Hi, I'd like us to do a robot arm kit for children from 8 up, powered by water alone: the child pushes on hand controls, and syringe-type cylinders move the arm. Parents and school clubs want something that shows how hydraulics work, with no batteries. Plan on 50,000 kits a year. It has to leave the works, boxed, for about 8 euros, so please let that steer the materials and the tooling.

The arm should turn on its base through at least 240 degrees, bend at shoulder, elbow and wrist, twist its tool by at least 150 degrees, and pick things off the table with a grab. It carries 50 g, also at full stretch, which I'd put at 260 mm or more from the turning axis. The grab should hold things from 20 to 45 mm across and come off by hand, because we may sell other tools later. When the child lets go, the arm stays where it is. Ordinary moves shouldn't take more than 20 N from the hand, and a child leaning on a control with 40 N mustn't break anything. It shouldn't tip over with its load out. The base with its controls has to fit a desk: 280 mm wide and 320 mm deep at most, and no more than 700 g for the whole thing, dry.

A child builds it with a screwdriver and fills it from the tap, so it must meet EN 71-1 with no sharp edges. We're an ordinary toy firm: we pack and part-assemble ourselves, and we buy from stampers, spring makers, die casters, extruders, turners, electronics houses and moulders of any plastic or rubber.

**Design reasoning**

**What 50 g at full stretch asks**

With the upper arm at its lowest, 62.5° above level, and forearm and tool level, the pad pins stand 296 mm from the turning axis and 318 mm from the shoulder. The payload puts 0.49 N × 318 mm = 0.16 N m on the shoulder. The arm's own parts, which I estimate at 185 g, add 0.27 N m, so the shoulder needs 0.43 N m. The elbow needs 0.31 N m and the wrist 0.11 N m.

**Levers with brakes, not bare syringes**

Plain syringes pushed by thumb are cheapest, but at 0.2 MPa a 12 mm bore needs 23 N, and the arm sinks when the thumb leaves. So each of the five water circuits gets a lever with a 60 mm arm and a 19.5 mm crank. A spring presses two rubber pads against the lever's side housings. With 14 N on each pad, a friction of 0.8 and a radius of 17.5 mm, the brake holds 0.39 N m. Of the loads from the arm's weight the elbow's is the worst: 8.1 N at its rod becomes 15.8 N at the master, or 0.31 N m on the lever.

A working pressure of 0.2 MPa takes about 15 N at the grip: 0.44 N m for the water, 0.39 for the brake and a little for the seal.

**Two bores for five strokes**

A master gives at most 27 mm of stroke. The elbow needs 33 mm and the wrist 48 mm, so with 12 mm bores throughout neither would reach its range. An 8.6 mm slave on a 12 mm master multiplies the stroke by 1.95, and elbow, wrist and grab get that bore. The shoulder keeps 12 mm: at 0.2 MPa an 8.6 mm bore would give it 10.2 N × 38 mm = 0.39 N m, which is too little.

After seal drag the axes have:

- Shoulder: 20.6 N × 27 mm = 0.56 N m on its shortest lever arm, and 0.79 at full reach.
- Elbow: 10.2 N × 38 mm = 0.39 N m.
- Wrist: 10.2 N × 19 mm = 0.19 N m.

Weight brings these three back, though the wrist needs some suction as well once the tool hangs nearly straight down. Roll and grab have only suction, so their friction must stay low.

**Turning the base without a sixth lever**

A rack and cylinder could turn the base. On a 12 mm pinion, 270° takes 28 mm of rack, more than a master sends, and suction returns it with only 7 N × 6 mm = 0.04 N m. Friction on the thrust ring already takes about 0.03.

A hand wheel does it instead. Its 30 crown teeth drive a 15-tooth pinion, a steel bar and a single-start worm on a 24-tooth wheel. Twelve turns of the hand make one of the table. The worm's lead is 1 in 10, so it locks by friction and needs no brake. A 1 N side push at the grab puts 25 N along the worm, which two thrust collars pass to the bearings.

**A grab that can't crush**

Four jaws hang between a hub and a spider. Drawing the spider up by 11 mm brings the rocking pads from 51 to 13 mm apart. That uses only 5.7 mm of a 20 mm master stroke. A spring-loaded relief cylinder takes the rest, and holds the circuit between 0.12 and 0.26 MPa. Its piston can travel the master's full 20 mm, so it never meets its stop.

The rod then pulls with at least 5.5 N. Near the closed end, where the pads move 2.2 mm per millimetre of rod, each still presses with about 0.5 N. Four pads carry the payload from a friction of 0.25 upward.

The hub slides on two flats of the spindle and catches in a groove. Pinching two prongs under the spider frees the whole grab.

**Rolling the tool**

A rack on the roll piston turns a 12-tooth, module 1 pinion on the spindle, and half a turn takes 19 mm. The spindle runs in two 8.8 mm journals and is clear elsewhere, since suction must turn it back.

**Materials and moulds for 8 euros**

At 50,000 a year nearly everything is injection moulded. Arm, base and levers are ABS shells with walls of 1.6 to 2 mm. The arm's shells are halves that open straight off the core with no slides. Acetal goes only where things slide or spring: rods, collars, pins, two gears and brake shoes. The worm is nylon on an acetal wheel, and the spindle is glass-filled nylon. Barrels are polypropylene, and one barrel mould serves five masters and the shoulder. Every pivot is a moulded pin in a moulded bore with about 0.25 mm of play; ball bearings would spend money on joints that creep.

The shaft is a 4 × 1.5 mm bar sheared from strip. Its flat section keys it, and it is tumbled free of burrs before plating, because a child presses it in. Seals are EPDM double cups: one lip keeps water in, the other keeps air out. Screws and adhesive rubber feet are bought.

**What a 40 N push does**

With a lever right back the crank's arm shortens to 12 mm, and 40 N then makes 1.4 MPa, against about 1 in mid-travel. That is 160 N on a 12 mm piston. A large barrel's wall, 1.4 mm thick near its mouth, carries 1.4 × 6.1 / 1.4 = 6.1 MPa. The shoulder cylinder's stud stands out sideways in an 8 mm boss, which sees about 24 MPa where its root cone ends. That cone and the ribs inside the shell lead the load into the side walls.

**Tubes, assembly and service**

Soft 4 × 2 mm tubes push over 3.3 mm barbs without clamps. They rise through a comb behind the turntable and two sliding clips. The child builds the base first, with turntable, shaft, hand wheel and lever sets, then upper arm, forearm, wrist and grab. Each arm cylinder is pumped free of air in a cup of water before it goes in. The tubes go onto the brim-full masters last, and come off there for refilling.

A tube along the console's rear holds about 75 g of water as ballast. In the worst direction, load and outer arm tip with about 0.27 N m. The dry base resists with about 0.38, and the ballast adds 0.11.

**Check against the brief**

- Turn, 240°: met, 270°. The arm must be raised first, as the console lies inside a low grab's circle.
- Twist, 150°: met on the push, 180°; the return is open. Its 0.04 N m of suction must beat the friction of a spindle that a closed grab thrusts upward, which has to be worked out.
- Reach, 260 mm: met, 296 mm.
- Payload, 50 g: met on all three lifting axes by calculation, the elbow closest, with 0.39 against 0.31 N m.
- Table pick-up and 20 to 45 mm objects: met, with pads 51 to 13 mm apart.
- Grab off by hand: to be tested; the prongs stand 7 mm out of the spider's floor, since 2.6 mm would leave fingers little to pinch. A trial with children has to show whether 7 mm is enough.
- Stays put: to be tested; it depends on a pad friction near 0.8 and on dry pads. If the elbow sinks, the brake springs must be stiffer. A grab lever pushed to its end creeps part of the way back, since the relief spring then puts up to 29 N on the master, more than the brake holds; the jaws stay shut.
- 20 N for ordinary moves: met by calculation, about 15 N, and 18 N at the end of the grab lever's travel, where the relief spring is fully pressed.
- 40 N push: missed on the hand wheel, which needs the clutch described below; missed by calculation on the wrist's lever, which needs the stronger foot pins described below; to be tested on the other levers. Barrel walls and stud have margin, at 6 of polypropylene's 30 MPa and 24 of about 40 for ABS. The barrels' trunnions, at about 25, and the levers' 3 mm ABS crank pins, at about 30, have less and should be thickened. A blocked wrist puts 83 N on the pitch rod, 21.5 mm above its two foot pins: up to 210 N on each, or about 50 MPa in 2.4 mm of ABS. These pins must be thicker or further apart. A blocked roll puts about 55 MPa on a spindle tooth, which damp plain nylon may not bear. So the spindle is of glass-filled nylon, good for about 100 MPa when damp; suction must still turn it. With the jaws blocked wide open, a relief piston that stopped at 17 mm would put about 30 MPa on its collar's two small barbs, polypropylene's limit, with a pressed spring behind them. With 20 mm of travel the barbs bear only the spring, 29 N / 3.4 mm² = 9 MPa, for 1 N more at the grip. The unclamped tubes may also come off, and would then need clamps.
- Tipping: met by estimate while no lever is pushed, to be tested; missed while one is. A 15 N push exceeds the kit's weight, so the free hand must steady the console. A desk clamp must do that instead; its hold on the console and its screw have to be worked out for the 40 N push, and it adds cost and mass.
- Base size: met without the clamp, 254 mm wide and 277 mm deep; the clamp may add 43 mm of depth at most.
- Mass, 700 g: about 600 g estimated without clamp and clutch, which may add 100 g at most; to be weighed with them.
- EN 71-1: to be tested.
- Built with a screwdriver: to be tested with children, who must also press pins and caps into ribbed seats; their 0.2 mm of interference may have to shrink.
- 8 euros: not costed; parts, moulds and packing must be priced, clamp and clutch included, before release. The slide-free shells, shared barrel, plain pivots and sheared bar serve it.

The base has no slip clutch, so a hard knock on the arm goes straight into the worm's teeth. So does 40 N on the hand wheel once the table meets its stop. A clutch must slip before those teeth break; its torque has to be worked out.

The 3D model below shows the kit without clamp and clutch. We can't order moulds until both are worked out and the pins and trunnions named above are strengthened.

design.py (build123d, millimetres) builds the pieces and their assembly, and ends with product, the parts list, where each made piece names the folder of its shop programs. Its other words: bodies: what moves as one, the first standing still; joins: how the copies of a body hold; joints: a tree, each at 0 in the pose drawn; stops: copies that meet at the end of a range; loops: pins that close a linkage; couples: gears, screws, belts and cables; springs: their two ends; cables: drawn only; order: each copy with the way it comes from, and how far; show: about six seconds of the product at work; carries: the load of its use; yearly: how many are made in a year; spec: the ratings, loads, sizes and flows of such a product; drives: what moves each axis; tools: tool points with their payload. Part 1 of 3:

FILE: design.py
import functools
import math

from build123d import *

# ---- Moulding and fits
WALL = 1.6
SHELL = 1.8                                 # walls of the arm's shells
DECK = 2                                    # walls of the base and the turntable
RIB = 1.2
DRAFT = 1
FINE = 0.6                                  # draft of ribs, bosses and bores
PLAY = 0.25                                 # running fits, on the diameter
TIGHT, KNURL_FOOT = 0.2, 0.6                # press seats are knurled: the interference over their ribs, and the width of a rib
LAND = 2.9                                  # the straight part of a press seat
CREASE, CREASE_DEPTH = 0.9, 0.4             # grooves in the faces that show
PEG, PEG_LENGTH = 2.4, 3                    # pegs that join two halves
SCREW, SCREW_LENGTH, AXLE_SCREW, LONG_SCREW = 2.2, 8, 16, 25          # thread-forming screws
PILOT, CLEAR, HEAD_ROOM, BOSS, TOWER = 1.7, 2.5, 4.7, 4.6, 7
FLANGED, FLANGED_LENGTH, FLANGE, FLANGED_PILOT = 2.6, 7, 7.6, 2
CUT, APART = Mode.SUBTRACT, Mode.PRIVATE
NEAR, FAR = 1, -1                           # the arm's two sides; its pieces have z toward the near one

# ---- Axes, and the pose
YAW = 16
SHOULDER = (-22, 69)
UPPER_LENGTH, UPPER_ANGLE = 114, 79.5
FORE_LENGTH, ELBOW_ANGLE, FORE_OFFSET = 130, -95, 9
WRIST_ANGLE, ROLL_ANGLE = 15.5, -4.5
TOOL_X = 15.5                               # the tool's axis, ahead of the wrist pivot
BASE_TURN = 270
BASE_RANGE = (-BASE_TURN / 2 - YAW, BASE_TURN / 2 - YAW)
SHOULDER_RANGE, ELBOW_RANGE, PITCH_RANGE, ROLL_RANGE = (-17, 28), (-6, 38), (-14, 84), (-30, 150)
GRAB_RANGE = (-1.5, 9.5)                    # of the pull rod; the pads then stand 51 to 13 apart. The ranges count from the pose

# ---- Cylinders. x runs from the port to the mouth
LARGE = dict(bore=12, outer=15, neck=9, floor=4, piston=7, front=1.8, button=6.6, waist=5.2, core=8.4, rod=(8, 4.4), pin=3, skirt=5)
SMALL = dict(bore=8.6, outer=11.4, neck=7.2, floor=3.2, piston=6, front=1.5, button=3.8, waist=2.8, core=5.4, rod=(6, 3.6), pin=2.6, skirt=4.5)
BORE_DRAFT, PISTON_PLAY, MOUTH_LEAD = 0.2, 0.2, (0.6, 1.2)          # the lead-in of a mouth is wider than the lips
LIP_OVER, LIP_TIP, LIP_ROOT, LIP_WEB = 0.9, 0.6, 0.9, 0.9         # a seal's lips: their size over the bore, their thickness, and the web between them
LID = 1.5                                   # a collar's end plate
SPIGOT, SPIGOT_BARB, SPIGOT_NOSE, SPIGOT_BORE, TUBE = 2.8, 3.3, 2.4, 1.4, 4          # for soft tube 4 x 2
SPIGOT_LENGTH, SPIGOT_CONE = 7, 3
SPIGOT_TIP, TOOL_SPIGOT_TIP = 13, 17        # the tool cylinder's spigot stands out of the wrist, where fingers reach it
TRUNNION, TRUNNION_FLAT, TRUNNION_END, TRUNNION_SHOULDER = 4, 3, 11.4, 7.8
BARB, BARB_WIDTH = 0.6, 4
LARGE_LENGTH, ELBOW_BARREL, PITCH_BARREL, ROLL_BARREL, TOOL_BARREL, RELIEF_BARREL = 38.2, 43, 57.5, 31.5, 23, 48
END_GAP = 0.2                               # left under a piston at the end of its range

# ---- Base
CONSOLE = [(-173.5, -126, 0.03), (-159, -126, 0.1), (-155, -115.5, 0.25), (-113, -123, 0.25), (-64, -122.5, 0.25), (-21, -101, 0.5),
           (-14, -61, 0.55)]  # x, y, lean of the next facet
CONSOLE_TOP = [(-190, 15, 0), (-78, 15, 0), (-34, 22.5, 0), (10, 22.5, 0)]
FOOT = [(-30, -53, 0.14), (25, -48, 0.14), (71, -35, 0.1)]
FOOT_TOP = [(-45, 20, 0), (32, 19.5, 90), (80, 0.6, 0)]
DRUM_R, DRUM_STEP, DRUM_TOP, SPIGOT_R = 46, 42.2, 46, 43.6
SPINE_Y, SPINE_HALF, SPINE_TOP = 17, 12, 30
BAYS, BAY_X, BAY_FLOOR = [(-107, -5), (39, 107)], (-165.1, -60), 4        # a bay's rear edge is the levers' stop
PEDESTAL_TOP, POST_X, POST_PEGS = 24, -57, (-63, -53.5)
STOP_R, STOP_WIDTH, STOP_TOP, SPRUE_PAD = (33, 38), 3, 48.8, (-26, 0)                  # under the turntable
VESSEL, VESSEL_D, VESSEL_WALL, VESSEL_END, CAP_LENGTH = (-187, 13), 22, 1.2, 127, 18
PLUG_D, PLUG_FLANGE, PLUG_GRIP, PLUG_LENGTH = 20.8, 1.4, 0.6, 6         # a soft plug closes each end of the vessel
RIM, FOOT_D, FOOT_HEIGHT = 0.5, 8, 2.2      # the base stands on rubber feet, with its rim just off the table
HEAD_SINK = 0.8                             # the screws under the bays are sunk, so that their heads lie inside the rim
FEET = [(x, way * y) for x, y in ((-149, 73), (-83, 112.2), (55, 27)) for way in (1, -1)]
TAB_SCREW, TAB_TOP, TAB_WIDTH = (-167.5, 121.5), 6.5, 10

# ---- Base drive: crown wheel, pinion, flat bar, worm and wheel
MODULE, CROWN_TEETH, PINION_TEETH, WHEEL_TEETH, BACKLASH = 1, 30, 15, 24, 0.2
SHAFT_Z, JOURNAL, BAR, BAR_X = 23, 7, (4, 1.5), (-171.4, -9.4)        # the bar butts in both its sockets
WORM_D, WORM_HALF, WORM_SHOULDER, WORM_BORE = 2 * SPINE_Y - WHEEL_TEETH * MODULE, 8, 14.5, 3.6
WORM_END = 19.5
BEARINGS_X, BEARING_EARS, BEARING_WIDTH = (-165.9, -17, 17), 7.5, 4.8
PINION_X, PINION_WIDTH = -172.6, 4
WHEEL_HUB, WHEEL_WIDTH, WHEEL_TOP, KEY, KEY_DEPTH = 14, 6, 50, 7, 4
HAND_WHEEL_X, HAND_WHEEL_R, HAND_WHEEL_POST = -187, 18.5, 6
HAND_WHEEL_RIM, HAND_WHEEL_WEB, HAND_WHEEL_TOP = 31.9, 34.6, 37
KNOB_AT, KNOB_D, KNOB_HEIGHT, KNOB_POST, KNOB_SEAT = (11, -5), 10.4, 12, 5.2, 7.9

# ---- Levers
LEVER_PIVOT, LEVER_YS, LEVER_LENGTH, LEVER_ANGLE = (-137, 10), (-90, -56, -22, 56, 90), 60, 138.5
LEVER_BACK, FULL_THROW, SHORT_THROW = 16, -72, -50                      # a lever goes forward until its piston meets the barrel's floor
THROWS = (FULL_THROW, SHORT_THROW, SHORT_THROW, SHORT_THROW, FULL_THROW)        # each master sends just the water that its circuit takes
CRANK_R, CRANK_ANGLE = 19.5, -18            # the master's pin, between the cheeks
MASTER = (-68.5, 17)
LEVER_HALF, LEVER_AXLE, LEVER_ROOT = 6.6, 5, 29
BRAKE_R, BRAKE_ANGLE, BRAKE_TUBE, SHOE_D, PAD_D, PAD_LENGTH, PAD_PROUD = 17.5, 29, 8.6, 7, 5, 2, 0.6
BRAKE_SPRING = dict(wire=0.8, outer=6.8, active_coils=5, free_length=11.9, fitted_length=7.6)
CHEEK_R, CHEEK_IN, CHEEK_OUT, CHEEK_SCREWS, CHEEK_PEG = 27.5, 9, 16, (-24, 24), 57
AXLE_SEAT = CHEEK_IN + WALL - 0.1           # where the head of the axle's screw bears
GRIP_D, GRIP_LENGTH, TONGUE = 9.4, 26, (4.8, 6)
RELIEF, RELIEF_PEGS, RELIEF_STEM, RELIEF_TRAVEL = (-72, 37.7), (14, 30), 3.6, 20
RELIEF_SPRING = dict(wire=1, outer=10.8, active_coils=12, free_length=54.5, fitted_length=RELIEF_BARREL - LARGE["floor"] - LARGE["piston"])

# ---- Turntable and shoulder
TABLE_BOTTOM, TABLE_TOP = 42.5, 57
RAM_FOOT, RAM_SIDE = (23.5, 68), 23                                   # the shoulder cylinder's trunnions
HOUSING_IN, HOUSING_OUT, HOUSING_RECESS, HOUSING_SCREWS = 9.3, 19, 15, (-8, 14)
SHOULDER_PIN = dict(head=10.5, high=8, shank=7, length=14.6)

# ---- Upper arm: x along it, y to the rear
UPPER_SPLIT, UPPER_FOOT, UPPER_BACK, UPPER_BLOCK, UPPER_FACE, HEAD_D = -5, 9, -19, 12, -1.5, 28
UPPER_SCREWS = [(14, -9, -0.4), (14, 9, -0.4), (45, -10.8, UPPER_SPLIT)]        # x, y, and z where the two bosses meet
STUD_AT, STUD = (43.5, -2.5), dict(head=8, high=9.5, shank=5, length=14)
STUD_SEAT, STUD_ROOT = RAM_SIDE + LARGE["rod"][1] / 2 + 0.2, 10.6
PORT_WAY = ((51, -16), (55.5, -11.8))       # the bevel that leaves the elbow's tube its bend
ELBOW_FOOT, FINGER_X, FINGER_Y = (53.5, -33), (81, 91), 12.6
BRACKET_SCREW, BRACKET_PEGS, BRACKET_IN, BRACKET_OUT = (59.5, 8), [(51.5, 3), (51.5, -7.4)], 16.4, 23
ELBOW_PIN = dict(head=14, high=1.6, shank=10, length=44.1)
ELBOW_PLUG = dict(head=14, high=1.6, shank=6.7, length=7)

# ---- Forearm
FORE_HALF, FORE_HEAD = 10.5, {NEAR: 15, FAR: 8.7}
FORE_SCREWS = [(20, 0, 1.5), (60, 1, 0), (109.5, 2, 0)]
ELBOW_ROD_PIN, RAM_ROOM, NOSE_HALF = (46, -3.5), 7.6, 8
CLIP_X, FOOT_PINS = (8.5, 17), [(90, 9.5), (98.5, 9.5)]                # the pitch rod's foot
WRIST_PIN = dict(head=11, high=1.8, shank=6.5, length=13)
PITCH_AXIS, PITCH_PORT, HOLDER_X, HOLDER_HALF, RAIL = 31, 18, 49, 9.5, (6, 7.8)
KNUCKLE, ROOF_END, FORK_ROOT, PITCH_CRANK = (119, 33.5), 124, 131.4, (26.5, 13.2)
LINK_PEGS = [(58, 23), (58, 38.8), (111, 36.9)]
FORE_TOP, SKID_X, SKID_Z, SLIDEWAY_END = 16, (91, 104.5), (2.2, 4.9), 117        # the pitch link slides on the forearm's back

# ---- Wrist: y runs up the tool's axis
WRIST_HALF, CHEEK_FACE, CHEEK_GAP, WRIST_TOP, WRIST_BOTTOM, SHELF = 11.5, 13.5, 8.4, -10.5, -61.6, -40
COVER_X, COVER_PEG, COVER_TONGUE = 36, (39.5, -3.5), 1.6
WRIST_SCREW, WRIST_PEGS = (41, 5.5), [(4.8, -16.4), (4.8, -35.6), (4.8, -56.2)]
ROLL_MODULE, ROLL_TEETH, ROLL_Y, ROLL_WIDTH, SPINDLE_D = 1, 12, -45, 8, 10.6         # rack and pinion of the roll
ROLL_FORM = dict(angle=25, addendum=0.9, dedendum=1.1, backlash=0, flare=0.2)        # stub teeth for a child's full push; the rack has the backlash
ROLL_JOURNAL, ROLL_CLEAR = 8.8, 0.4         # the spindle runs above its pinion and in a neck below it, and is clear of all else
ROLL_X = TOOL_X + ROLL_MODULE * ROLL_TEETH / 2
RACK_LENGTH, RACK_BACK, RACK_LEAD, SOCKET_TOP = 43.5, 3.7, 0.7, 14.5    # the rack's back slides on the wrist's front wall
EARS, EAR_THICK = [(-4.2, 10.7), (2.2, -11.3)], 3           # the roll barrel's two screws; the lower one also ties the wrist's halves
EAR_SCREW, TIE_SCREW = ((ROLL_X + x, ROLL_Y + y) for x, y in EARS)
TOOL_RAM, TOOL_ROD_PIN, TOOL_ARM = (26.3, -6), -35, (10, 14)         # the tool cylinder inside the wrist
PULL_D, PULL_NECK, PULL_FOOT = 6, 4.6, 7.5
PULL_STEM, PULL_BARB, PULL_SLIT, PRONG = 5.8, 6.9, 3, 7                           # the two prongs that catch the tool

# ---- Grab: radius and height
HUB_R, HUB_TOP, HUB_BOTTOM, HUB_SCREWS, HUB_KEY = 14.5, -62.3, -77.5, (9.3, -68), (9, -71, -65)
DETENT_D, DETENT_Y = 9.6, (-74.7, -72.2)    # the spindle's groove, and the hub's spring fingers in it
HUB_PIVOT, JAW_PIVOT, JAW_ELBOW, PAD_PIVOT = (22, -74.5), (21, -101), (23, 2.4), (6.6, -35)
SPIDER_R, JAW_COUNT, GRAB_PIN, FORK_HALF, TONGUE_HALF, EYE_R = 11, 4, 2.4, 3.7, 1.9, 3
JAW_RUNGS = [(22.5, -9), (22, -14.6), (21, -20.2), (19.8, -25.8), (18, -31.4)]
JAW_SOCKETS = [((13, -3.2), -15), ((14.2, -29.2), -25)]
PAD_TILTS, PAD_RANGE = (0, 40, 22, 0), (-10, 49)

# ---- Tube guides
COMB_AT, COMB_TILT, COMB_HALF, COMB_HEIGHT, COMB_PEGS, TUBE_PITCH = (-72, 84), 8, 15.5, 35, (-2.5, 3.5), 5.4


# ---------------------------------------------------------------- sketches and features
def polar(r, angle, centre=(0, 0)):
    return (centre[0] + r * math.cos(math.radians(angle)), centre[1] + r * math.sin(math.radians(angle)))


def swung(point, angle, centre=(0, 0)):
    """A point of a link, when the link stands at an angle on its pivot."""
    return polar(math.hypot(*point), bearing((0, 0), point) + angle, centre)


def bearing(a, b):
    return math.degrees(math.atan2(b[1] - a[1], b[0] - a[0]))


def taper(depth, draft=FINE):
    return abs(depth) * math.tan(math.radians(draft))


def joined(bends):
    """A face from bends (start, middle, end) with a straight line from each to the next; a sharp corner has no middle."""
    edges = []
    for (a, middle, b), after in zip(bends, bends[1:] + bends[:1]):
        if middle is not None:
            edges.append(Edge.make_three_point_arc(a, middle, b))
        edges.append(Edge.make_line(b, after[0]))
    return Face(Wire(edges))


def corners(*points):
    """A sketch through corners (x, y) or (x, y, radius). Like all sketches here it is drawn for a given inset."""
    area = sum(a[0] * b[1] - a[1] * b[0] for a, b in zip(points, points[1:] + points[:1]))
    points = points if area > 0 else points[::-1]

    def sketch(inset=0):
        bends = []
        for before, here, after in zip(points[-1:] + points[:-1], points, points[1:] + points[:1]):
            p = Vector(*here[:2])
            a, b = (p - Vector(*before[:2])).normalized(), (Vector(*after[:2]) - p).normalized()
            turn = math.atan2(a.cross(b).Z, a.dot(b))
            p += Vector(-a.Y - b.Y, a.X + b.X) * (inset / (1 + a.dot(b)))
            if len(here) == 2 or not here[2]:
                bends.append((p, None, p))
                continue
            r = max(here[2] - math.copysign(1, turn) * inset, 0.2)
            leg = r * math.tan(abs(turn) / 2)
            bends.append((p - a * leg, p + (b - a).normalized() * (r / math.cos(turn / 2) - r), p + b * leg))
        return joined(bends)
    return sketch


def belt(*circles):
    """A sketch that runs counter-clockwise round circles (x, y, radius); a negative radius is a hollow."""
    def sketch(inset=0):
        rounds = [(Vector(x, y), r - inset) for x, y, r in circles]
        normals = [math.atan2((q - p).Y, (q - p).X) - math.acos((r - s) / (q - p).length) for (p, r), (q, s) in zip(rounds, rounds[1:] + rounds[:1])]
        bends = []
        for (p, r), a, b in zip(rounds, normals[-1:] + normals[:-1], normals):
            sweep = (b - a) % math.tau if r > 0 else -((a - b) % math.tau)
            bends.append(tuple(p + Vector(math.cos(a + k * sweep), math.sin(a + k * sweep)) * r for k in (0, 0.5, 1)))
        return joined(bends)
    return sketch


def disc(x, y, d):
    return lambda inset=0: Face(Wire.make_circle(d / 2 - inset, Plane((x, y, 0))))


def plate(x0, x1, y0, y1, r=0):
    return corners((x0, y0, r), (x1, y0, r), (x1, y1, r), (x0, y1, r))


def knurl(x, y, d):
    """A sketch of the press seat for a pin of diameter d: sharp ribs, with flats between them that clear the pin."""
    ribs, foot = max(6, round(1.2 * d)), math.degrees(KNURL_FOOT / d)
    tip, root = (d - TIGHT) / 2, (d + TIGHT) / 2 / math.cos(math.radians(180 / ribs - foot))
    points = [(r, 360 * k / ribs + way * foot) for k in range(ribs) for r, way in ((root, -1), (tip, 0), (root, 1))]
    return lambda inset=0: corners(*(polar(r - inset, angle, (x, y)) for r, angle in points))()


def knurled_slot(wide, high):
    """The same for a bar of that section."""
    a, b, foot = (wide + TIGHT) / 2, (high + TIGHT) / 2, KNURL_FOOT / 2
    ribs = [point for x in (-wide / 3, wide / 3) for point in ((x - foot, -b), (x, TIGHT - b), (x + foot, -b))]
    half = [(-a, -b), *ribs, (a, -b), (a, -foot), (a - TIGHT, 0), (a, foot)]
    return corners(*half, *((-x, -y) for x, y in half))


def strip(a, b, width):
    """A sketch of a rib from a to b."""
    side = Vector(a[1] - b[1], b[0] - a[0]).normalized() * (width / 2)
    return corners(*((p[0] + k * side.X, p[1] + k * side.Y) for p, k in ((a, -1), (b, -1), (b, 1), (a, 1))))


def band(width, *points):
    """A sketch of a crease or ridge along corners (x, y) or (x, y, radius)."""
    ways = [(Vector(*b[:2]) - Vector(*a[:2])).normalized() for a, b in zip(points, points[1:])]
    outline = []
    for side in (1, -1):
        edge = []
        for here, a, b in zip(points, ways[:1] + ways, ways + ways[-1:]):
            p = Vector(*here[:2]) + Vector(-a.Y - b.Y, a.X + b.X) * (side * width / 2 / (1 + a.dot(b)))
            edge.append((p.X, p.Y, here[2] - side * math.copysign(width / 2, a.cross(b).Z) if len(here) == 3 else 0))
        outline += edge[::side]
    return corners(*outline)


def gear(module, teeth, angle=20, addendum=1, dedendum=1.25, backlash=BACKLASH, flare=0):
    """A sketch of an involute spur gear, with a tooth on +x; flare widens each tooth at its root."""
    pitch = module * teeth / 2
    base, root, tip = pitch * math.cos(math.radians(angle)), pitch - dedendum * module, pitch + addendum * module
    involute = lambda r: math.degrees(math.tan(math.acos(base / r)) - math.acos(base / r))
    half = lambda r: 90 / teeth - math.degrees((backlash * module / 2 - flare * (r == root)) / pitch) + involute(pitch) - involute(max(r, base))
    bends = []
    for k in range(teeth):
        spot = lambda r, way: Vector(*polar(r, 360 * k / teeth + way * half(r)))
        bends += [(spot(root, -1), None, spot(root, -1)), (spot(base, -1), spot(pitch, -1), spot(tip, -1)),
                  (spot(tip, 1), spot(pitch, 1), spot(base, 1)), (spot(root, 1), None, spot(root, 1))]
    return lambda inset=0: joined(bends)


def placed(solid, mode):
    return solid if mode == APART else add(solid, mode=mode)


def pad(sketch, z0, z1, draft=FINE, inset=0, edge=0, lead=0, on=Plane.XY, mode=Mode.ADD):
    """Extrudes a sketch from z0 to z1. It narrows toward z1 by the draft; its edge there is rounded (edge) or chamfered (lead)."""
    slope, way = math.tan(math.radians(draft)), math.copysign(1, z1 - z0)
    levels = [(z0, 0), (z1 - way * lead, 0), (z1, lead)] if lead else [(z0, 0), (z1, 0)]
    faces = [sketch(inset + more + slope * abs(z - z0)).moved(Pos(0, 0, z)) for z, more in levels]
    solid = Solid.make_loft([f.outer_wire() for f in faces], ruled=True) if draft or lead else Solid.extrude(faces[0], (0, 0, z1 - z0))
    if edge:
        solid = solid.fillet(edge, solid.edges().filter_by_position(Axis.Z, z1 - 0.001, z1 + 0.001).filter_by(Plane.XY))
    return placed(solid.moved(on.location), mode)


def pocket(sketch, z0, z1, draft=FINE, **more):
    """Cuts a sketch from its mouth at z0 to its floor at z1."""
    return pad(sketch, z0, z1, draft, mode=CUT, **more)


def socket(sketch, mouth, floor, on=Plane.XY):
    """A press seat of that section: it grips on a straight land at its floor, and opens toward its mouth."""
    land = floor + math.copysign(LAND, mouth - floor)
    pocket(sketch, land, floor, 0, on=on)
    pocket(sketch, land, mouth, -1, on=on)


def both(sketch, half, draft=FINE, on=Plane.XY, mode=Mode.ADD, **more):
    """Extrudes a sketch to both sides, with draft from the middle."""
    if not draft and not more:
        return pad(sketch, -half, half, 0, on=on, mode=mode)
    return placed(pad(sketch, 0, half, draft, on=on, mode=APART, **more) + pad(sketch, 0, -half, draft, on=on, mode=APART, **more), mode)


def turned(profile, on=Plane.XY, mode=Mode.ADD):
    """Revolves corners (radius, z) about the z axis of a plane."""
    return placed(Solid.revolve(corners(*profile)().moved(Rot(0, 0, 45) * Rot(90, 0, 0)), 360, Axis.Z).moved(on.location), mode)


def above(profile, side=1, drop=0):
    """All that lies beyond a side profile (x, z, radius), lowered by drop."""
    far = [(profile[-1][0], side * 150), (profile[0][0], side * 150)]
    return both(corners(*((x, z - side * drop, r) for x, z, r in profile), *far), 200, 0, on=Plane.XZ, mode=APART)


def cranked(sketch, split, profile, side, inset=0, edge=0):
    """One half of a link: its outline from the split up to a side profile, with the edge rounded."""
    solid = (pad(sketch, split, split + side * 25, DRAFT, inset, mode=APART) - above(profile, side, inset)).solid()
    if edge:
        crown = [e for f in solid.faces() if side * f.normal_at().Z > 0.3 for e in f.edges()]
        solid = solid.fillet(edge, [e for e in crown if sum(e.is_same(other) for other in crown) == 1])
    return solid


def screw_seat(at, seat, outside, on=Plane.XY):
    """The way of a screw through a wall that ends at seat, and the room for its head."""
    way = math.copysign(1, outside - seat)
    pocket(disc(*at, HEAD_ROOM), seat + way * WALL, outside + way * 3, -FINE, on=on)
    pocket(disc(*at, CLEAR), seat + way * WALL, seat, 0, on=on)


def screw_boss(at, mouth, root, depth=SCREW_LENGTH - 0.8, on=Plane.XY):
    """A boss from its mouth to the wall it stands on, with a screw's pilot."""
    pad(disc(*at, BOSS), mouth, root, -FINE, on=on)
    pocket(disc(*at, PILOT), mouth, mouth + math.copysign(depth, root - mouth), on=on)


def screwed(at, side, split, face, wall=SHELL):
    """A screw through both halves of a link: a tower in the near half, a boss in the far one."""
    if side == NEAR:
        pad(disc(*at, TOWER), split, face - wall / 2, -FINE)
        screw_seat(at, split, face)
    else:
        screw_boss(at, split, face + wall / 2)


def pegged(at, side, root, gap=0, d=PEG, boss=PEG + 2.4):
    """A peg of the near half that is pressed into the far one; between their bosses it may carry an eye."""
    pad(disc(*at, boss), side * gap, side * root, -FINE)
    if side == NEAR:
        if gap:
            pad(disc(*at, d), -gap, gap, -0.55)
        pad(disc(*at, d), -gap, -gap - PEG_LENGTH, lead=0.3)
    else:
        pocket(knurl(*at, d), -gap, -gap - PEG_LENGTH - 0.3)


def pin_bore(at, pin, head, start, end):
    """The bearing on a tapered pivot pin whose head lies at z = head, from start to end."""
    pocket(disc(*at, pin["shank"] + PLAY), start, end, inset=taper(start - head))


def pin_seat(at, pin, head, start, end):
    """The seat into which such a pin is pressed."""
    pocket(knurl(*at, pin["shank"]), start, end, inset=taper(start - head))


# ---------------------------------------------------------------- places and strokes
UPRIGHT = Rot(90, 0, 0)
TABLE = Rot(0, 0, YAW)
ARM = TABLE * Pos(SHOULDER[0], 0, SHOULDER[1]) * UPRIGHT
UPPER = ARM * Rot(0, 0, UPPER_ANGLE)
FORE = UPPER * Pos(UPPER_LENGTH, 0, FORE_OFFSET) * Rot(0, 0, ELBOW_ANGLE)
WRIST = FORE * Pos(FORE_LENGTH, 0, 0) * Rot(0, 0, WRIST_ANGLE)
HUB = WRIST * Pos(TOOL_X, 0, 0) * Rot(0, ROLL_ANGLE, 0)
GRAB = HUB * Rot(-90, 0, 0)
DOWN_Y = Plane((0, 0, 0), (1, 0, 0), (0, 1, 0))                        # a plane whose z is the piece's y
RAM_PIVOT = (RAM_FOOT[0] - SHOULDER[0], RAM_FOOT[1] - SHOULDER[1])


def stud(turn=0):
    return swung(STUD_AT, UPPER_ANGLE + turn)


def elbow_eye(turn=0):
    return swung(ELBOW_ROD_PIN, ELBOW_ANGLE + turn, (UPPER_LENGTH, 0))


def crank_pin(angle):
    return polar(CRANK_R, angle + CRANK_ANGLE, LEVER_PIVOT)


def pitch_pin(turn=0):
    return swung(PITCH_CRANK, WRIST_ANGLE + turn, (FORE_LENGTH, 0))


def knuckle_x(turn):
    x, y = pitch_pin(turn)
    return x - math.sqrt(math.dist(KNUCKLE, pitch_pin()) ** 2 - (KNUCKLE[1] - y) ** 2)


ROLL_TRAVEL = math.radians(ROLL_MODULE * ROLL_TEETH / 2)               # of the rack, for one degree
SHOULDER_ROD = math.dist(RAM_PIVOT, stud(SHOULDER_RANGE[0])) - LARGE["floor"] - END_GAP
ELBOW_ROD = math.dist(ELBOW_FOOT, elbow_eye(ELBOW_RANGE[0])) - SMALL["floor"] - END_GAP
MASTER_RODS = {throw: math.dist(MASTER, crank_pin(LEVER_ANGLE + throw)) - LARGE["floor"] - END_GAP for throw in THROWS}
PITCH_FLOOR, PITCH_SPIGOT = 0.4, 9
PITCH_PISTON = PITCH_PORT + PITCH_FLOOR + END_GAP + knuckle_x(PITCH_RANGE[0]) - KNUCKLE[0]
PITCH_STOP = PITCH_BARREL - PITCH_FLOOR - END_GAP - (knuckle_x(PITCH_RANGE[0]) - knuckle_x(PITCH_RANGE[1]))        # on the rod; it meets the holder
ROLL_PORT = WRIST_HALF + ROLL_BARREL
ROLL_PISTON = ROLL_PORT - LARGE["floor"] - END_GAP + ROLL_RANGE[0] * ROLL_TRAVEL
TOOL_PISTON = TOOL_RAM[1] - SMALL["floor"] - END_GAP + GRAB_RANGE[0]
SHOULDER_LEVER = 114
LEVER_ANGLES = (LEVER_ANGLE,) * 4 + (SHOULDER_LEVER,)
JAW_LINK = math.dist(HUB_PIVOT, (JAW_PIVOT[0] + JAW_ELBOW[0], JAW_PIVOT[1] + JAW_ELBOW[1]))


# ---------------------------------------------------------------- cylinders
def bore(size, length):
    """A barrel's inside (radius, x) from its mouth, with a narrow chamber at the closed end, where the port opens clear of the seal."""
    r, neck, floor = size["bore"] / 2, size["neck"] / 2, size["floor"]
    mouth = r + taper(length - floor, BORE_DRAFT)
    return [(r + MOUTH_LEAD[0], length), (mouth, length - MOUTH_LEAD[1]), (r, floor), (neck - 1.4, floor), (neck - 1.5, -1.8), (0, -1.8)]


def barrel_tube(size, length):
    neck, floor, outer = size["neck"] / 2, size["floor"], size["outer"] / 2
    turned([(0, -3.2), (neck - 0.8, -3.1), (neck, -2.3), (neck, floor - 2), (outer, floor - 1.2), (outer, length), *bore(size, length)], on=Plane.YZ)


def hose_barb(tip, way=1):
    """The end of a spigot (radius, length): a cone that opens the tube, and a sharp edge that keeps it on."""
    edge = tip - way * SPIGOT_CONE
    return [(SPIGOT / 2, edge), (SPIGOT_BARB / 2, edge), (SPIGOT_BARB / 2 - 0.02, edge + way * 0.3), (SPIGOT_NOSE / 2, tip)]


def spigot(size, on=DOWN_Y, tip=SPIGOT_TIP):
    """The port across the closed end; the tube is pushed over it, up to a shoulder."""
    root, shoulder = size["neck"] / 2 - 1, tip - SPIGOT_LENGTH
    turned([(0, root), (TUBE / 2 - 0.1, root), (TUBE / 2 - 0.2, shoulder), (SPIGOT / 2, shoulder), *hose_barb(tip), (0, tip)], on=on)
    pocket(disc(0, 0, SPIGOT_BORE), tip, size["neck"] / 2 - 2, 0.5, on=on)


def barbs(size, length, angles=(0, 180)):
    """Ramps near the mouth, for the collar."""
    r, x = size["outer"] / 2, length - size["skirt"] + 1.6
    ring = turned([(r - 0.3, x), (r + BARB, x), (r + BARB, x + 0.5), (r - 0.3, x + 2)], Plane.YZ, APART)
    ramp = ring & both(plate(0, length, 0, 2 * r), BARB_WIDTH / 2, 0, mode=APART)
    for angle in angles:
        add(ramp.moved(Rot(angle, 0, 0)))


def trunnions(size, shoulder):
    """Pivots beside the port. Their flats pass the slot of a lug only when the barrel stands upright."""
    for side in (NEAR, FAR):
        pad(disc(0, 0, 0.6 * size["neck"] + 0.1), side * (size["neck"] / 2 - 1.1), side * shoulder, 0)
        pad(disc(0, 0, TRUNNION), side * shoulder, side * TRUNNION_END, 0, lead=0.3)
        for way in (1, -1):
            pocket(plate(-3, 3, way * TRUNNION_FLAT / 2, way * 4), side * shoulder, side * 12, 0)


def make_large_barrel():
    with BuildPart() as barrel:
        barrel_tube(LARGE, LARGE_LENGTH)
        trunnions(LARGE, TRUNNION_SHOULDER)
        spigot(LARGE)
        barbs(LARGE, LARGE_LENGTH, (0, 90, 180, 270))
    return barrel.part


def make_elbow_barrel():
    with BuildPart() as barrel:
        barrel_tube(SMALL, ELBOW_BARREL)
        trunnions(SMALL, 5.8)
        spigot(SMALL)
        barbs(SMALL, ELBOW_BARREL, (90, 270))
    return barrel.part


def pitch_bore():
    """Its port lies on the axis."""
    mouth = SMALL["bore"] / 2 + taper(PITCH_BARREL, BORE_DRAFT)
    return [(SMALL["bore"] / 2 + MOUTH_LEAD[0], PITCH_BARREL), (mouth, PITCH_BARREL - MOUTH_LEAD[1]), (SMALL["bore"] / 2, PITCH_FLOOR),
            (SPIGOT_BORE / 2 + 0.05, PITCH_FLOOR), (SPIGOT_BORE / 2 - 0.05, -PITCH_SPIGOT)]


def make_pitch_barrel():
    outer = SMALL["outer"] / 2
    with BuildPart() as barrel:
        turned([*hose_barb(-PITCH_SPIGOT, -1)[::-1], (SPIGOT / 2, -1.5), (outer, -1, 0.8), (outer, PITCH_BARREL), *pitch_bore()], on=Plane.YZ)
        barbs(SMALL, PITCH_BARREL)
    return barrel.part


def make_roll_barrel():
    seat = ROLL_BARREL - (SOCKET_TOP - WRIST_HALF)
    with BuildPart() as barrel:
        barrel_tube(LARGE, ROLL_BARREL)
        spigot(LARGE)
        flange = pad(belt(*(c for x, y in EARS for c in ((y, x, 3), (0, 0, 8.3)))), seat, seat - 4, 0, on=Plane.YZ, mode=APART)
        back = seat - EAR_THICK + taper(4)
        drafted = both(corners((seat + 1, -15), (seat + 1, 15), (back, 15), (back - taper(15), 0), (back, -15)), 10, 0, mode=APART)
        add((flange & drafted) - pad(disc(0, 0, LARGE["outer"] - 1), 0, ROLL_BARREL, 0, on=Plane.YZ, mode=APART))
        for x, y in EARS:
            pocket(disc(y, x, CLEAR), seat, seat - 4, 0, on=Plane.YZ)
    return barrel.part


def make_tool_barrel():
    # It rides on its rod, and its arm lifts the pull rod
    reach = TOOL_RAM[0] - TOOL_X
    with BuildPart() as barrel:
        barrel_tube(SMALL, TOOL_BARREL)
        spigot(SMALL, tip=TOOL_SPIGOT_TIP)
        barbs(SMALL, TOOL_BARREL)
        arm = pad(belt((0, 0, 4), (0, -reach, 3.9)), *TOOL_ARM, 0, on=Plane.YZ, mode=APART)
        add(arm - pad(disc(0, 0, SMALL["outer"] - 1), 0, TOOL_BARREL, 0, on=Plane.YZ, mode=APART))
        pocket(disc(0, -reach, PULL_NECK + PLAY), *TOOL_ARM, 0, on=Plane.YZ)
    return barrel.part


def make_relief_barrel():
    """It lies in the tool's circuit and takes up the water that a closed grab has no room for."""
    with BuildPart() as barrel:
        barrel_tube(LARGE, RELIEF_BARREL)
        spigot(LARGE)
        spigot(LARGE, Plane.XY)
        barbs(LARGE, RELIEF_BARREL)
        for x in RELIEF_PEGS:
            pad(disc(x, 0, 3), LARGE["outer"] / 2 - 0.7, RELIEF[1] - SPINE_TOP + 3, 0, lead=0.3, on=Plane.XZ)
    return barrel.part


def collar_room(size):
    return pad(disc(0, 0, size["outer"] + 0.35), -size["skirt"], 0, mode=APART)


def cross_slot(size):
    """It guides a flat rod either way round."""
    wide, thick = (v / 2 + 0.15 for v in size["rod"])
    return [plate(-wide, wide, -thick, thick), plate(-thick, thick, -wide, wide)]


def collar(size, openings, fins=()):
    """z = 0 lies on the barrel's mouth."""
    wide = size["rod"][0]
    with BuildPart() as ring:
        pad(disc(0, 0, size["outer"] + 3), -size["skirt"], LID, edge=0.6)
        add(collar_room(size), mode=CUT)
        for opening in openings:
            pocket(opening, 0, LID, 0)
        both(plate(-BARB_WIDTH / 2 - 0.3, BARB_WIDTH / 2 + 0.3, 1.5 - size["skirt"], 3.9 - size["skirt"]), 12, 0, on=Plane.XZ, mode=CUT)
        for way in fins:
            both(corners((way * (wide / 2 + 0.3), LID - 0.5), (way * 8, LID - 0.5), (way * 8, LID), (way * (wide / 2 + 1.2), LID + 4.5),
                         (way * (wide / 2 + 0.3), LID + 4.5)), 0.7, 0, on=Plane.YZ)
    return ring.part


def large_collar(fins):
    """It snaps on either way round: two barbs catch in its windows, and the other two lie in grooves."""
    reach, half = LARGE["outer"] / 2 + BARB + 0.05, BARB_WIDTH / 2 + 0.15
    with BuildPart() as ring:
        add(collar(LARGE, cross_slot(LARGE), fins))
        grooves = pad(plate(-reach, reach, -half, half), -LARGE["skirt"], -1, 0, mode=APART)
        add(grooves & pad(disc(0, 0, 2 * reach), -LARGE["skirt"], -1, 0, mode=APART), mode=CUT)
    return ring.part


def make_large_collar():
    return large_collar((1, -1))


def make_shoulder_collar():
    """It has no fins, so that the stud comes close to it."""
    return large_collar(())


def make_small_collar():
    return collar(SMALL, cross_slot(SMALL))


def make_relief_collar():
    """The seat of the relief spring, and the stop of its rod."""
    return collar(LARGE, [disc(0, 0, RELIEF_STEM + PLAY)])


def seal(size):
    """A double cup; z = 0 faces the water. Its thin lips bend in the bore: one keeps the water in, the other keeps the air out."""
    lip, body, core = (size["bore"] + LIP_OVER) / 2, size["bore"] / 2 - 0.3, size["core"] / 2
    front, length = size["front"], size["piston"] - LID
    web = (length - LIP_WEB) / 2
    cup = [(core - 0.1, 0), (core, web), (body - LIP_ROOT, web), (lip - LIP_TIP, 0.3), (lip, 0.3), (lip, 0.6), (body, web + 0.1)]
    with BuildPart() as cap:
        turned([(0, 0), *cup, *((r, length - z) for r, z in cup[::-1]), (size["waist"] / 2, length), (size["waist"] / 2, 2 * front),
                (size["button"] / 2, 2 * front), (size["button"] / 2, front + 0.3), (size["button"] / 2 - 0.3, front), (0, front)])
        pocket(plate(-core - 0.1, core + 0.1, -0.5, 0.5), 0, 0.3, 0)               # it lets the water by when the seal lies on the barrel's floor
    return cap.part


def make_large_seal():
    return seal(LARGE)


def make_small_seal():
    return seal(SMALL)


def piston(size):
    """The head of a rod along x: a button for the seal, and the flange that guides it in the bore."""
    front, back, flange, web = size["front"], size["piston"], (size["bore"] - PISTON_PLAY) / 2, size["waist"] / 2 - 1.1
    turned([(0, front), (size["button"] / 2 - 0.4, front), (size["button"] / 2, front + 0.4), (size["button"] / 2, 2 * front), (size["waist"] / 2, 2 * front),
            (size["waist"] / 2, back - LID), (flange, back - LID), (flange, back), (0, back)], on=Plane.YZ)
    if size is LARGE:
        for side in (NEAR, FAR):
            pocket(plate(2 * front - 0.4, back - LID - 0.1, -web, web), side * size["button"] / 2, side * 0.6)


def flat_rod(size, length):
    """A piston with a ribbed rod and an eye."""
    wide, thick = size["rod"]
    with BuildPart() as rod:
        piston(size)
        both(corners((size["piston"], -wide / 2), (length + wide / 2, -wide / 2, wide / 2 - 0.1), (length + wide / 2, wide / 2, wide / 2 - 0.1),
                     (size["piston"], wide / 2)), thick / 2, 0)
        for side in (NEAR, FAR):
            pocket(plate(size["piston"] + 0.6, length - wide / 2 - 0.5, 1.3 - wide / 2, wide / 2 - 1.3, 0.8), side * thick / 2, side * 0.7, 0)
        both(disc(length, 0, size["pin"] + PLAY), thick, 0, mode=CUT)
    return rod.part


def make_master_rod():
    return flat_rod(LARGE, MASTER_RODS[FULL_THROW])


def make_long_master_rod():
    return flat_rod(LARGE, MASTER_RODS[SHORT_THROW])


def make_elbow_rod():
    return flat_rod(SMALL, ELBOW_ROD)


def make_tool_rod():
    return flat_rod(SMALL, TOOL_PISTON - TOOL_ROD_PIN)


def make_shoulder_rod():
    wide, thick = LARGE["rod"]
    with BuildPart() as rod:
        piston(LARGE)
        both(plate(LARGE["piston"] - 0.5, SHOULDER_ROD - 4.5, -thick / 2, thick / 2), wide / 2)
        for side in (NEAR, FAR):
            pocket(plate(LARGE["piston"] + 0.6, SHOULDER_ROD - 6, -0.8, 0.8), side * wide / 2, side * 1, 0)
        both(plate(SHOULDER_ROD - 5, SHOULDER_ROD, -1.8, 1.8), thick / 2, 0)
        both(disc(SHOULDER_ROD, 0, wide), thick / 2, 0)
        both(disc(SHOULDER_ROD, 0, STUD["shank"] + PLAY), thick, 0, mode=CUT)
    return rod.part


def make_pitch_rod():
    """It stands still: its foot is pinned between the forearm's shells, and the barrel rides on it."""
    (wide, thick), x = SMALL["rod"], FOOT_PINS[0][0] - PITCH_PISTON
    low, toe = FOOT_PINS[0][1] - PITCH_AXIS - 3.3, FOOT_PINS[1][0] - PITCH_PISTON + 3.3
    with BuildPart() as rod:
        piston(SMALL)
        both(corners((SMALL["piston"], -wide / 2), (x - 3.3, -wide / 2, 1), (x - 3.3, low, 3), (toe, low, 3), (toe, -10, 4), (x - 1, wide / 2, 5),
                     (SMALL["piston"], wide / 2)), thick / 2, 0)
        pad(disc(0, 0, SMALL["bore"] - PISTON_PLAY), PITCH_STOP - LID, PITCH_STOP, 0, on=Plane.YZ)
        for side in (NEAR, FAR):
            pocket(plate(PITCH_STOP + 0.6, x - 4, 1.3 - wide / 2, wide / 2 - 1.3, 0.8), side * thick / 2, side * 0.7, 0)
            pocket(corners((x - 1.8, -18, 0.8), (toe - 1.5, -18, 0.8), (toe - 1.5, -10.5, 0.8), (x - 1.8, 1.5, 0.8)), side * thick / 2, side * 0.7, 0)
        for px, py in FOOT_PINS:
            both(disc(px - PITCH_PISTON, py - PITCH_AXIS, PEG + PLAY), thick, 0, mode=CUT)
    return rod.part


def make_roll_rack():
    """A piston whose rod is a rack; its pitch line is the x axis, and its teeth point to +y."""
    step, flank = math.pi * ROLL_MODULE, math.tan(math.radians(ROLL_FORM["angle"]))
    half, tip, root = step / 4 - BACKLASH * ROLL_MODULE / 2, ROLL_FORM["addendum"] * ROLL_MODULE, -ROLL_FORM["dedendum"] * ROLL_MODULE
    with BuildPart() as rack:
        piston(LARGE)
        pad(plate(-RACK_BACK, root, -ROLL_WIDTH / 2, ROLL_WIDTH / 2), LARGE["piston"] - 0.5, RACK_LENGTH, 0, lead=RACK_LEAD, on=Plane.YZ)
        with Locations([(ROLL_PISTON + ROLL_ANGLE * ROLL_TRAVEL + (k + 0.5) * step, 0) for k in range(-7, 2)]):
            both(corners(*((way * (half - y * flank), y) for way, y in ((-1, root - 0.2), (1, root - 0.2), (1, tip), (-1, tip)))), ROLL_WIDTH / 2, 0)
    return rack.part


def make_relief_rod():
    with BuildPart() as rod:
        piston(LARGE)
        pad(disc(0, 0, RELIEF_STEM), LARGE["piston"], RELIEF_BARREL - LARGE["floor"] + 2, 0, lead=0.5, on=Plane.YZ)
        both(plate(LARGE["piston"] - 0.5, RELIEF_BARREL - LARGE["floor"] - RELIEF_TRAVEL - 0.05, -4, 4), 0.8, 0)        # its shoulders meet the collar
    return rod.part


def coil(spring):
    with BuildPart() as tube:
        Cylinder(spring["outer"] / 2, spring["fitted_length"], align=(Align.CENTER, Align.CENTER, Align.MIN))
        Hole(spring["outer"] / 2 - spring["wire"])
    return tube.part


def make_relief_spring():
    return coil(RELIEF_SPRING)


# ---------------------------------------------------------------- base
def faceted(half, top, inset, drop=None):
    """A body on the floor whose sides lean in, from the -y half of its outline (x, y, lean) and its side profile."""
    points = [Vector(x, y) for x, y, _ in half] + [Vector(x, -y) for x, y, _ in half[::-1]]
    leans = [lean for _, _, lean in half]
    leans += leans[-2::-1] + [0.03]

    def outline(z):
        sides = [((b - a).normalized(), inset * math.hypot(1, lean) + lean * z) for a, b, lean in zip(points, points[1:] + points[:1], leans)]
        return Wire.make_polygon([p + (a * db - b * da) / -a.cross(b).Z + Vector(0, 0, z)
                                  for p, (a, da), (b, db) in zip(points, sides[-1:] + sides[:-1], sides)])
    return Solid.make_loft([outline(0), outline(24)], ruled=True) - above(top, 1, inset if drop is None else drop)


def console_skin():
    """With a rib on each front corner, a recess in each front facet, a label's recess on each side of the deck and a step round each bay."""
    proud, sunk = faceted(CONSOLE, CONSOLE_TOP, -0.7), faceted(CONSOLE, CONSOLE_TOP, 0.5)
    top = above(CONSOLE_TOP, 1, CREASE_DEPTH)
    with BuildPart() as console:
        add(faceted(CONSOLE, CONSOLE_TOP, 0))
        for way in (1, -1):
            for (x0, y0), (x1, y1) in (((-19, 102), (-33.5, 96.8)), ((-12, 61.6), (-28, 58.8))):
                add(proud & pad(strip((x0, way * y0), (x1, way * y1), 3), 0, 25, mode=APART))
            add(pad(strip((-25.2, way * 90), (-21, way * 66), 4.2), 2, 25, 0, mode=APART) - sunk, mode=CUT)
            add(pad(plate(-44, -35, way * 55, way * 80, 1), 0, 25, 0, mode=APART) & top, mode=CUT)
        for y0, y1 in BAYS:
            add(pad(plate(BAY_X[0] - 1.4, BAY_X[1] + 4, y0 - 1.4, y1 + 1.4, 2), 0, 25, 0, mode=APART) & top, mode=CUT)
    return console.part


def foot_skin():
    """With a rebate along its top edge, a crease beside it, and a step on each side that stops short of the console at a seam."""
    with BuildPart() as foot:
        add(faceted(FOOT, FOOT_TOP, 0, 1.3))
        add(faceted(FOOT, FOOT_TOP, 0.7, 0))
        add(faceted(FOOT, FOOT_TOP, -0.5, 4) & pad(plate(CONSOLE[-1][0] + 1.5, 38, -60, 60), 0, 25, mode=APART))
        for way in (1, -1):
            add(pad(strip((36, way * 38.6), (68, way * 31.8), CREASE), 0, 25, 0, mode=APART) & above(FOOT_TOP, 1, CREASE_DEPTH), mode=CUT)
    return foot.part


@functools.cache
def base_body(inset):
    """Console, foot, drum and spine as one body, or the room inside it."""
    drum, spigot_r = DRUM_R - inset, SPIGOT_R - inset
    with BuildPart() as body:
        add(faceted(CONSOLE, CONSOLE_TOP, inset) if inset else console_skin())
        add(faceted(FOOT, FOOT_TOP, inset) if inset else foot_skin())
        turned([(0, 0), (drum + 0.4, 0), (drum - 0.1, DRUM_STEP - inset), (spigot_r, DRUM_STEP - inset), (spigot_r - 0.1, DRUM_TOP - inset),
                (0, DRUM_TOP - inset)])
        blend = turned([(0, 0), (drum + 2.4, 0), (drum + 2.2, 12.5 - inset), (drum - 1.5, 18.5 - inset, 8), (drum - 1.7, 27 - inset, 1.2), (0, 27 - inset)],
                       Plane((3, 0, 0)), APART)
        add(blend & pad(plate(12, 60, -43.4, 43.4), 0, 30, 0, inset, mode=APART))         # the drum's front flares into the foot
        pad(plate(CONSOLE[0][0] + 1, -30, SPINE_Y - SPINE_HALF - 0.5, SPINE_Y + SPINE_HALF + 0.5), 0, SPINE_TOP - inset, DRAFT, inset, edge=0 if inset else 1.5)
        pad(plate(POST_PEGS[0] - 5, -40, -6, 10), 0, PEDESTAL_TOP - inset, DRAFT, inset)
    return body.part

def make_base():
    skin, clip = base_body(0), base_body(DECK / 2)
    with BuildPart() as base:
        add(skin)
        add(base_body(DECK), mode=CUT)

        # Bays for the lever sets, open below each lever
        for y0, y1 in BAYS:
            add(pad(plate(*BAY_X, y0, y1, 1), BAY_FLOOR - DECK, 25, -DRAFT, -WALL, mode=APART) & clip)
            pocket(plate(*BAY_X, y0, y1, 1), BAY_FLOOR, 26, -DRAFT)
        for y in LEVER_YS:
            pocket(plate(-158, -76, y - CHEEK_IN + 0.3, y + CHEEK_IN - 0.3, 2), 0, BAY_FLOOR, 0)
        with Locations(under_cheeks(CHEEK_SCREWS)):
            pocket(disc(0, 0, CLEAR), 0, BAY_FLOOR, 0)
            pocket(disc(0, 0, HEAD_ROOM), BAY_FLOOR - DECK + HEAD_SINK, 0, -FINE)
        with Locations(under_cheeks([CHEEK_PEG])):
            pocket(disc(0, 0, PEG + PLAY), 0, BAY_FLOOR, 0)

        # Partitions on which the cheeks lean against their brake
        for y in sorted({y + way * (CHEEK_OUT + 1) for y in LEVER_YS for way in (1, -1)}):
            pad(plate(BAY_X[0] - 1, LEVER_PIVOT[0] + CHEEK_R, y - 0.9, y + 0.9), BAY_FLOOR - 0.5, CONSOLE_TOP[0][1] - 0.5, lead=0.4)

        # Ribs under the front deck and the foot
        ribs = [((-59, way * y), (-15, way * (y + 8))) for y in (62, 84) for way in (1, -1)] + [((41.5, way * 20), (68, way * 20)) for way in (1, -1)]
        ribs += [((x, way * 108), (x, way * 125)) for x in (-125, -95) for way in (1, -1)]
        for a, b in ribs:
            add(pad(strip(a, b, RIB), 2, 23, -FINE, mode=APART) & clip)

        # The sleeve and the stops of the turntable, and the pad for the sprue
        sleeve = SHAFT_Z + WHEEL_WIDTH / 2 + 0.25
        pad(disc(0, 0, WHEEL_HUB + 3.6), sleeve, DRUM_TOP - 1, -FINE)
        pocket(disc(0, 0, WHEEL_HUB + PLAY), sleeve, DRUM_TOP)
        for way in (1, -1):
            with Locations(Rot(0, 0, way * BASE_TURN / 2)):
                pad(plate(*STOP_R, way * STOP_WIDTH / 2, way * (STOP_WIDTH / 2 + 2)), DRUM_TOP - 1, STOP_TOP, 0)
        pad(disc(*SPRUE_PAD, 3.4), DRUM_TOP - 1, STOP_TOP)

        # Bearings of the worm shaft, each closed from below by a cap; ribs take the worm's thrust to the drum's wall
        for y in (SPINE_Y - BEARING_EARS, SPINE_Y + BEARING_EARS):
            for x in BEARINGS_X[1:]:
                wall = math.copysign(math.sqrt((DRUM_R - DECK / 2) ** 2 - y ** 2), x)
                add(pad(strip((x, y), (wall, y), RIB), SHAFT_Z + 3, DRUM_TOP - 1, -FINE, mode=APART) & clip)
        for x in BEARINGS_X:
            roof = (SPINE_TOP if x < -DRUM_R else DRUM_TOP) - DECK / 2
            pad(plate(x - 0.9, x + 0.9, SPINE_Y - BEARING_EARS, SPINE_Y + BEARING_EARS), SHAFT_Z, roof, -FINE)
            for way in (1, -1):
                if x < -DRUM_R:         # in the spine, each boss is joined to the wall beside it
                    pad(plate(x - 2, x + 2, SPINE_Y + way * BEARING_EARS, SPINE_Y + way * (SPINE_HALF - DECK / 2)), SHAFT_Z, roof, -FINE)
                screw_boss((x, SPINE_Y + way * BEARING_EARS), SHAFT_Z, roof, min(roof - SHAFT_Z - 0.1, 13) if x > -DRUM_R else 5.9)
            pocket(disc(SPINE_Y, SHAFT_Z, JOURNAL + PLAY), x - 2, x + 2, 0, on=Plane.YZ)

        # The bridge over the vessel, with the hand wheel's post, and the pinion's window
        bridge = corners((HAND_WHEEL_X - 6, SPINE_Y - 6, 5), (CONSOLE[0][0] - 2, SPINE_Y - SPINE_HALF + 0.4), (CONSOLE[0][0] + 2.2, SPINE_Y - SPINE_HALF + 0.4),
                         (CONSOLE[0][0] + 2.2, SPINE_Y + SPINE_HALF - 0.4), (CONSOLE[0][0] - 2, SPINE_Y + SPINE_HALF - 0.4), (HAND_WHEEL_X - 6, SPINE_Y + 6, 5))
        pad(bridge, 24.8, 28.6)
        knee = corners(*(polar(VESSEL_D / 2 + 0.7, angle, VESSEL) for angle in (15, 45, 73)), (HAND_WHEEL_X + 3.4, 25.5), (PINION_X, 25.5), (PINION_X, 16))
        for way in (1, -1):
            rib = strip((HAND_WHEEL_X + 2, SPINE_Y + way * 7.2), (PINION_X + 0.5, SPINE_Y + way * 10.9), 1.4)
            add(both(knee, 50, 0, on=Plane.XZ, mode=APART) & pad(rib, 15, 26, -FINE, mode=APART))
        pad(plate(CONSOLE[0][0] - 0.1, CONSOLE[0][0] + 2, SPINE_Y - SPINE_HALF + 0.3, SPINE_Y + SPINE_HALF - 0.3), 0, 25, -FINE)
        pocket(plate(CONSOLE[0][0] + 0.3, PINION_X + PINION_WIDTH + 0.25, SPINE_Y - 9.2, SPINE_Y + 9.2), SPINE_TOP + 1, 0)
        pocket(plate(CONSOLE[0][0] - 1, PINION_X + 1, SPINE_Y - 9, SPINE_Y + 9), 0, 24.8)
        pocket(disc(HAND_WHEEL_X, SPINE_Y, 2 * HAND_WHEEL_R + 1), SPINE_TOP + 1, 29.2, 0)
        pad(disc(HAND_WHEEL_X, SPINE_Y, HAND_WHEEL_POST), 28, HAND_WHEEL_WEB + 0.2)
        pocket(disc(HAND_WHEEL_X, SPINE_Y, FLANGED_PILOT), HAND_WHEEL_WEB + 0.2, 26.6)

        # Seats of the relief cylinder and of the comb's post
        cradle = LARGE["outer"] / 2 + 0.2
        pocket(plate(-152, RELIEF[0] - RELIEF_BARREL + 7, SPINE_Y - cradle, SPINE_Y + cradle, 4), SPINE_TOP + 1, SPINE_TOP - DECK - 0.5, 0)
        for way in (1, -1):
            pad(plate(-103, -87, SPINE_Y + way * cradle, SPINE_Y + way * (cradle + WALL)), SPINE_TOP - 1, RELIEF[1] + 0.5)
        for x in RELIEF_PEGS:
            pocket(knurl(RELIEF[0] - x, SPINE_Y, 3), SPINE_TOP + 1, SPINE_TOP - DECK - 0.5, 0)
        for x in POST_PEGS:
            pad(disc(x, 0, 6.4), PEDESTAL_TOP - 1, PEDESTAL_TOP - 5)
            pocket(knurl(x, 0, 4), PEDESTAL_TOP, PEDESTAL_TOP - 5, 0)

        for way in (1, -1):
            # Notch and boss for the tab of each vessel cap
            pocket(plate(CONSOLE[0][0] - 1, TAB_SCREW[0] + 4.7, way * (VESSEL_END - TAB_WIDTH - 0.7), way * VESSEL_END), 0, TAB_TOP)
            screw_boss((TAB_SCREW[0], way * TAB_SCREW[1]), TAB_TOP, CONSOLE_TOP[0][1] - 1, 7)
            # Ticks on the side deck
            with Locations([(x, way * 110.8) for x in range(-136, -90, 10)]):
                pad(plate(-0.7, 0.7, -2, 2), CONSOLE_TOP[0][1] - 0.5, CONSOLE_TOP[0][1] + 0.6, 0)
        add(pad(plate(54, 65, -13, 13, 1), 25, 0, mode=APART) & above(FOOT_TOP, 1, CREASE_DEPTH), mode=CUT)       # the label's recess

        # Seats of the rubber feet: two recesses under the bays, and four cored posts
        for x, y in FEET[:2]:
            pocket(disc(x, y, FOOT_D + 0.6), 0, FOOT_HEIGHT, 0)
        for x, y in FEET[2:]:
            post = pad(disc(x, y, FOOT_D), FOOT_HEIGHT, 20, -FINE, mode=APART) - pad(disc(x, y, FOOT_D - 2 * WALL), FOOT_HEIGHT, 20, mode=APART)
            add(post & clip)
        pocket(plate(-250, 100, -150, 150), 0, RIM, 0)
    return base.part


def under_cheeks(places):
    return [(LEVER_PIVOT[0] + x, y + side * (CHEEK_IN + CHEEK_OUT) / 2) for y in LEVER_YS for side in (NEAR, FAR) for x in places]


def make_bearing_cap():
    """z = 0 is the shaft's axis, which runs along x."""
    with BuildPart() as cap:
        pad(belt((0, -BEARING_EARS, BEARING_WIDTH / 2), (0, BEARING_EARS, BEARING_WIDTH / 2)), 0, -3, 0)
        add(both(disc(0, 0, JOURNAL + 3.6), BEARING_WIDTH / 2 - 0.1, 0, on=Plane.YZ, mode=APART) & pad(plate(-9, 9, -9, 9), 0, -9, 0, mode=APART))
        both(disc(0, 0, JOURNAL + PLAY), BEARING_WIDTH, 0, on=Plane.YZ, mode=CUT)
        for way in (1, -1):
            pocket(disc(0, way * BEARING_EARS, CLEAR), 0, -3, 0)
    return cap.part


def make_flat_bar():
    with BuildPart() as bar:
        pad(plate(-BAR[0] / 2, BAR[0] / 2, 0, BAR_X[1] - BAR_X[0]), 0, BAR[1], 0)
    return bar.part


def make_pinion():
    with BuildPart() as pinion:
        pad(gear(MODULE, PINION_TEETH), 0, PINION_WIDTH, 0)
        pad(disc(0, 0, JOURNAL), PINION_WIDTH, PINION_WIDTH + 7, lead=0.4)
        socket(knurled_slot(*BAR), PINION_WIDTH + 7, BAR_X[0] - PINION_X)
    return pinion.part


def make_worm():
    """One start, right-handed, along z."""
    lead, flank = math.pi * MODULE, math.tan(math.radians(20))
    root, tip, end = WORM_D / 2 - 1.25 * MODULE, WORM_D / 2 + MODULE, WORM_END
    gap = lambda r: lead / 4 + (r - WORM_D / 2) * flank                   # the pair's backlash is all in the wheel's teeth
    groove = corners((root, -gap(root)), (tip + 0.3, -gap(tip + 0.3)), (tip + 0.3, gap(tip + 0.3)), (root, gap(root)))().moved(UPRIGHT)
    turn = Solid.sweep(groove, Wire([Edge.make_helix(lead, lead, WORM_D / 2)]), is_frenet=True)
    half = [(JOURNAL / 2, WORM_HALF), (JOURNAL / 2, WORM_SHOULDER - 1.5), (tip, WORM_SHOULDER - 1.5), (tip, WORM_SHOULDER), (JOURNAL / 2, WORM_SHOULDER),
            (JOURNAL / 2, end), (0, end)]
    with BuildPart() as worm:
        turned([(0, -WORM_HALF), (root - 0.2, -WORM_HALF), (tip, 1.2 - WORM_HALF), (tip, WORM_HALF - 1.2), (root - 0.2, WORM_HALF), (0, WORM_HALF)])
        for k in range(-4, 3):
            add(turn.moved(Pos(0, 0, (k + 0.25) * lead)), mode=CUT)
        for way in (1, -1):
            turned([(0, way * WORM_HALF)] + [(r, way * z) for r, z in half])
        socket(knurled_slot(*BAR), -end, BAR_X[1])
        pocket(disc(0, 0, WORM_BORE), end, BAR_X[1])
    return worm.part


def make_worm_wheel():
    """Its hub runs in the drum's sleeve and takes the turntable's square key."""
    bottom, top = SHAFT_Z - WHEEL_WIDTH / 2, SHAFT_Z + WHEEL_WIDTH / 2
    with BuildPart() as wheel:
        pad(gear(MODULE, WHEEL_TEETH), bottom, top, 0)
        pad(disc(0, 0, WHEEL_HUB), top, WHEEL_TOP, lead=0.4)
        pocket(disc(0, 0, WHEEL_HUB + 2), bottom, top - DECK)
        pocket(disc(0, 0, WHEEL_HUB - 3.4), bottom, WHEEL_TOP - KEY_DEPTH - WALL)
        pocket(plate(-KEY / 2, KEY / 2, -KEY / 2, KEY / 2, 1), WHEEL_TOP - KEY_DEPTH, WHEEL_TOP, -FINE, inset=-0.04)
        pocket(plate(-KEY / 2, KEY / 2, -KEY / 2, KEY / 2, 1), WHEEL_TOP - 0.5, WHEEL_TOP, -45)
        pocket(disc(0, 0, FLANGED + 0.3), WHEEL_TOP - KEY_DEPTH - WALL, WHEEL_TOP - KEY_DEPTH, 0)
    return wheel.part


def make_hand_wheel():
    """A dished wheel with crown teeth under its rim."""
    hole, under, mesh = (HAND_WHEEL_POST + PLAY) / 2, HAND_WHEEL_RIM, SHAFT_Z + MODULE * PINION_TEETH / 2
    tooth = lambda r, tip, root: Wire.make_polygon([(r, -tip / 2, mesh - 0.85), (r, tip / 2, mesh - 0.85), (r, root / 2, under + 0.1),
        (r, -root / 2, under + 0.1)])
    with BuildPart() as wheel:
        turned([(hole, 28.7), (hole + WALL, 28.7), (hole + WALL + 0.1, HAND_WHEEL_WEB - WALL), (12.6, HAND_WHEEL_WEB - WALL), (13.6, under),
                (HAND_WHEEL_R, under),
                (HAND_WHEEL_R - 0.1, HAND_WHEEL_TOP, 1.8), (15.8, HAND_WHEEL_TOP), (15.4, HAND_WHEEL_TOP - 1.4), (14.6, HAND_WHEEL_TOP - 1.4),
                (14.4, HAND_WHEEL_TOP - 0.5),
                (13.2, HAND_WHEEL_TOP - 0.5), (12.4, HAND_WHEEL_WEB), (hole - 0.06, HAND_WHEEL_WEB)])
        with PolarLocations(0, CROWN_TEETH):
            add(Solid.make_loft([tooth(14.7, 0.75, 2.2), tooth(17, 0.35, 2.9)], ruled=True))
        pad(disc(*KNOB_AT, KNOB_D - 2), HAND_WHEEL_WEB - 1, HAND_WHEEL_TOP)
        pad(disc(*KNOB_AT, KNOB_POST), HAND_WHEEL_TOP, HAND_WHEEL_TOP + KNOB_SEAT + 0.4)
        pocket(disc(*KNOB_AT, FLANGED_PILOT), HAND_WHEEL_TOP + KNOB_SEAT + 0.4, HAND_WHEEL_TOP - 2)
    return wheel.part
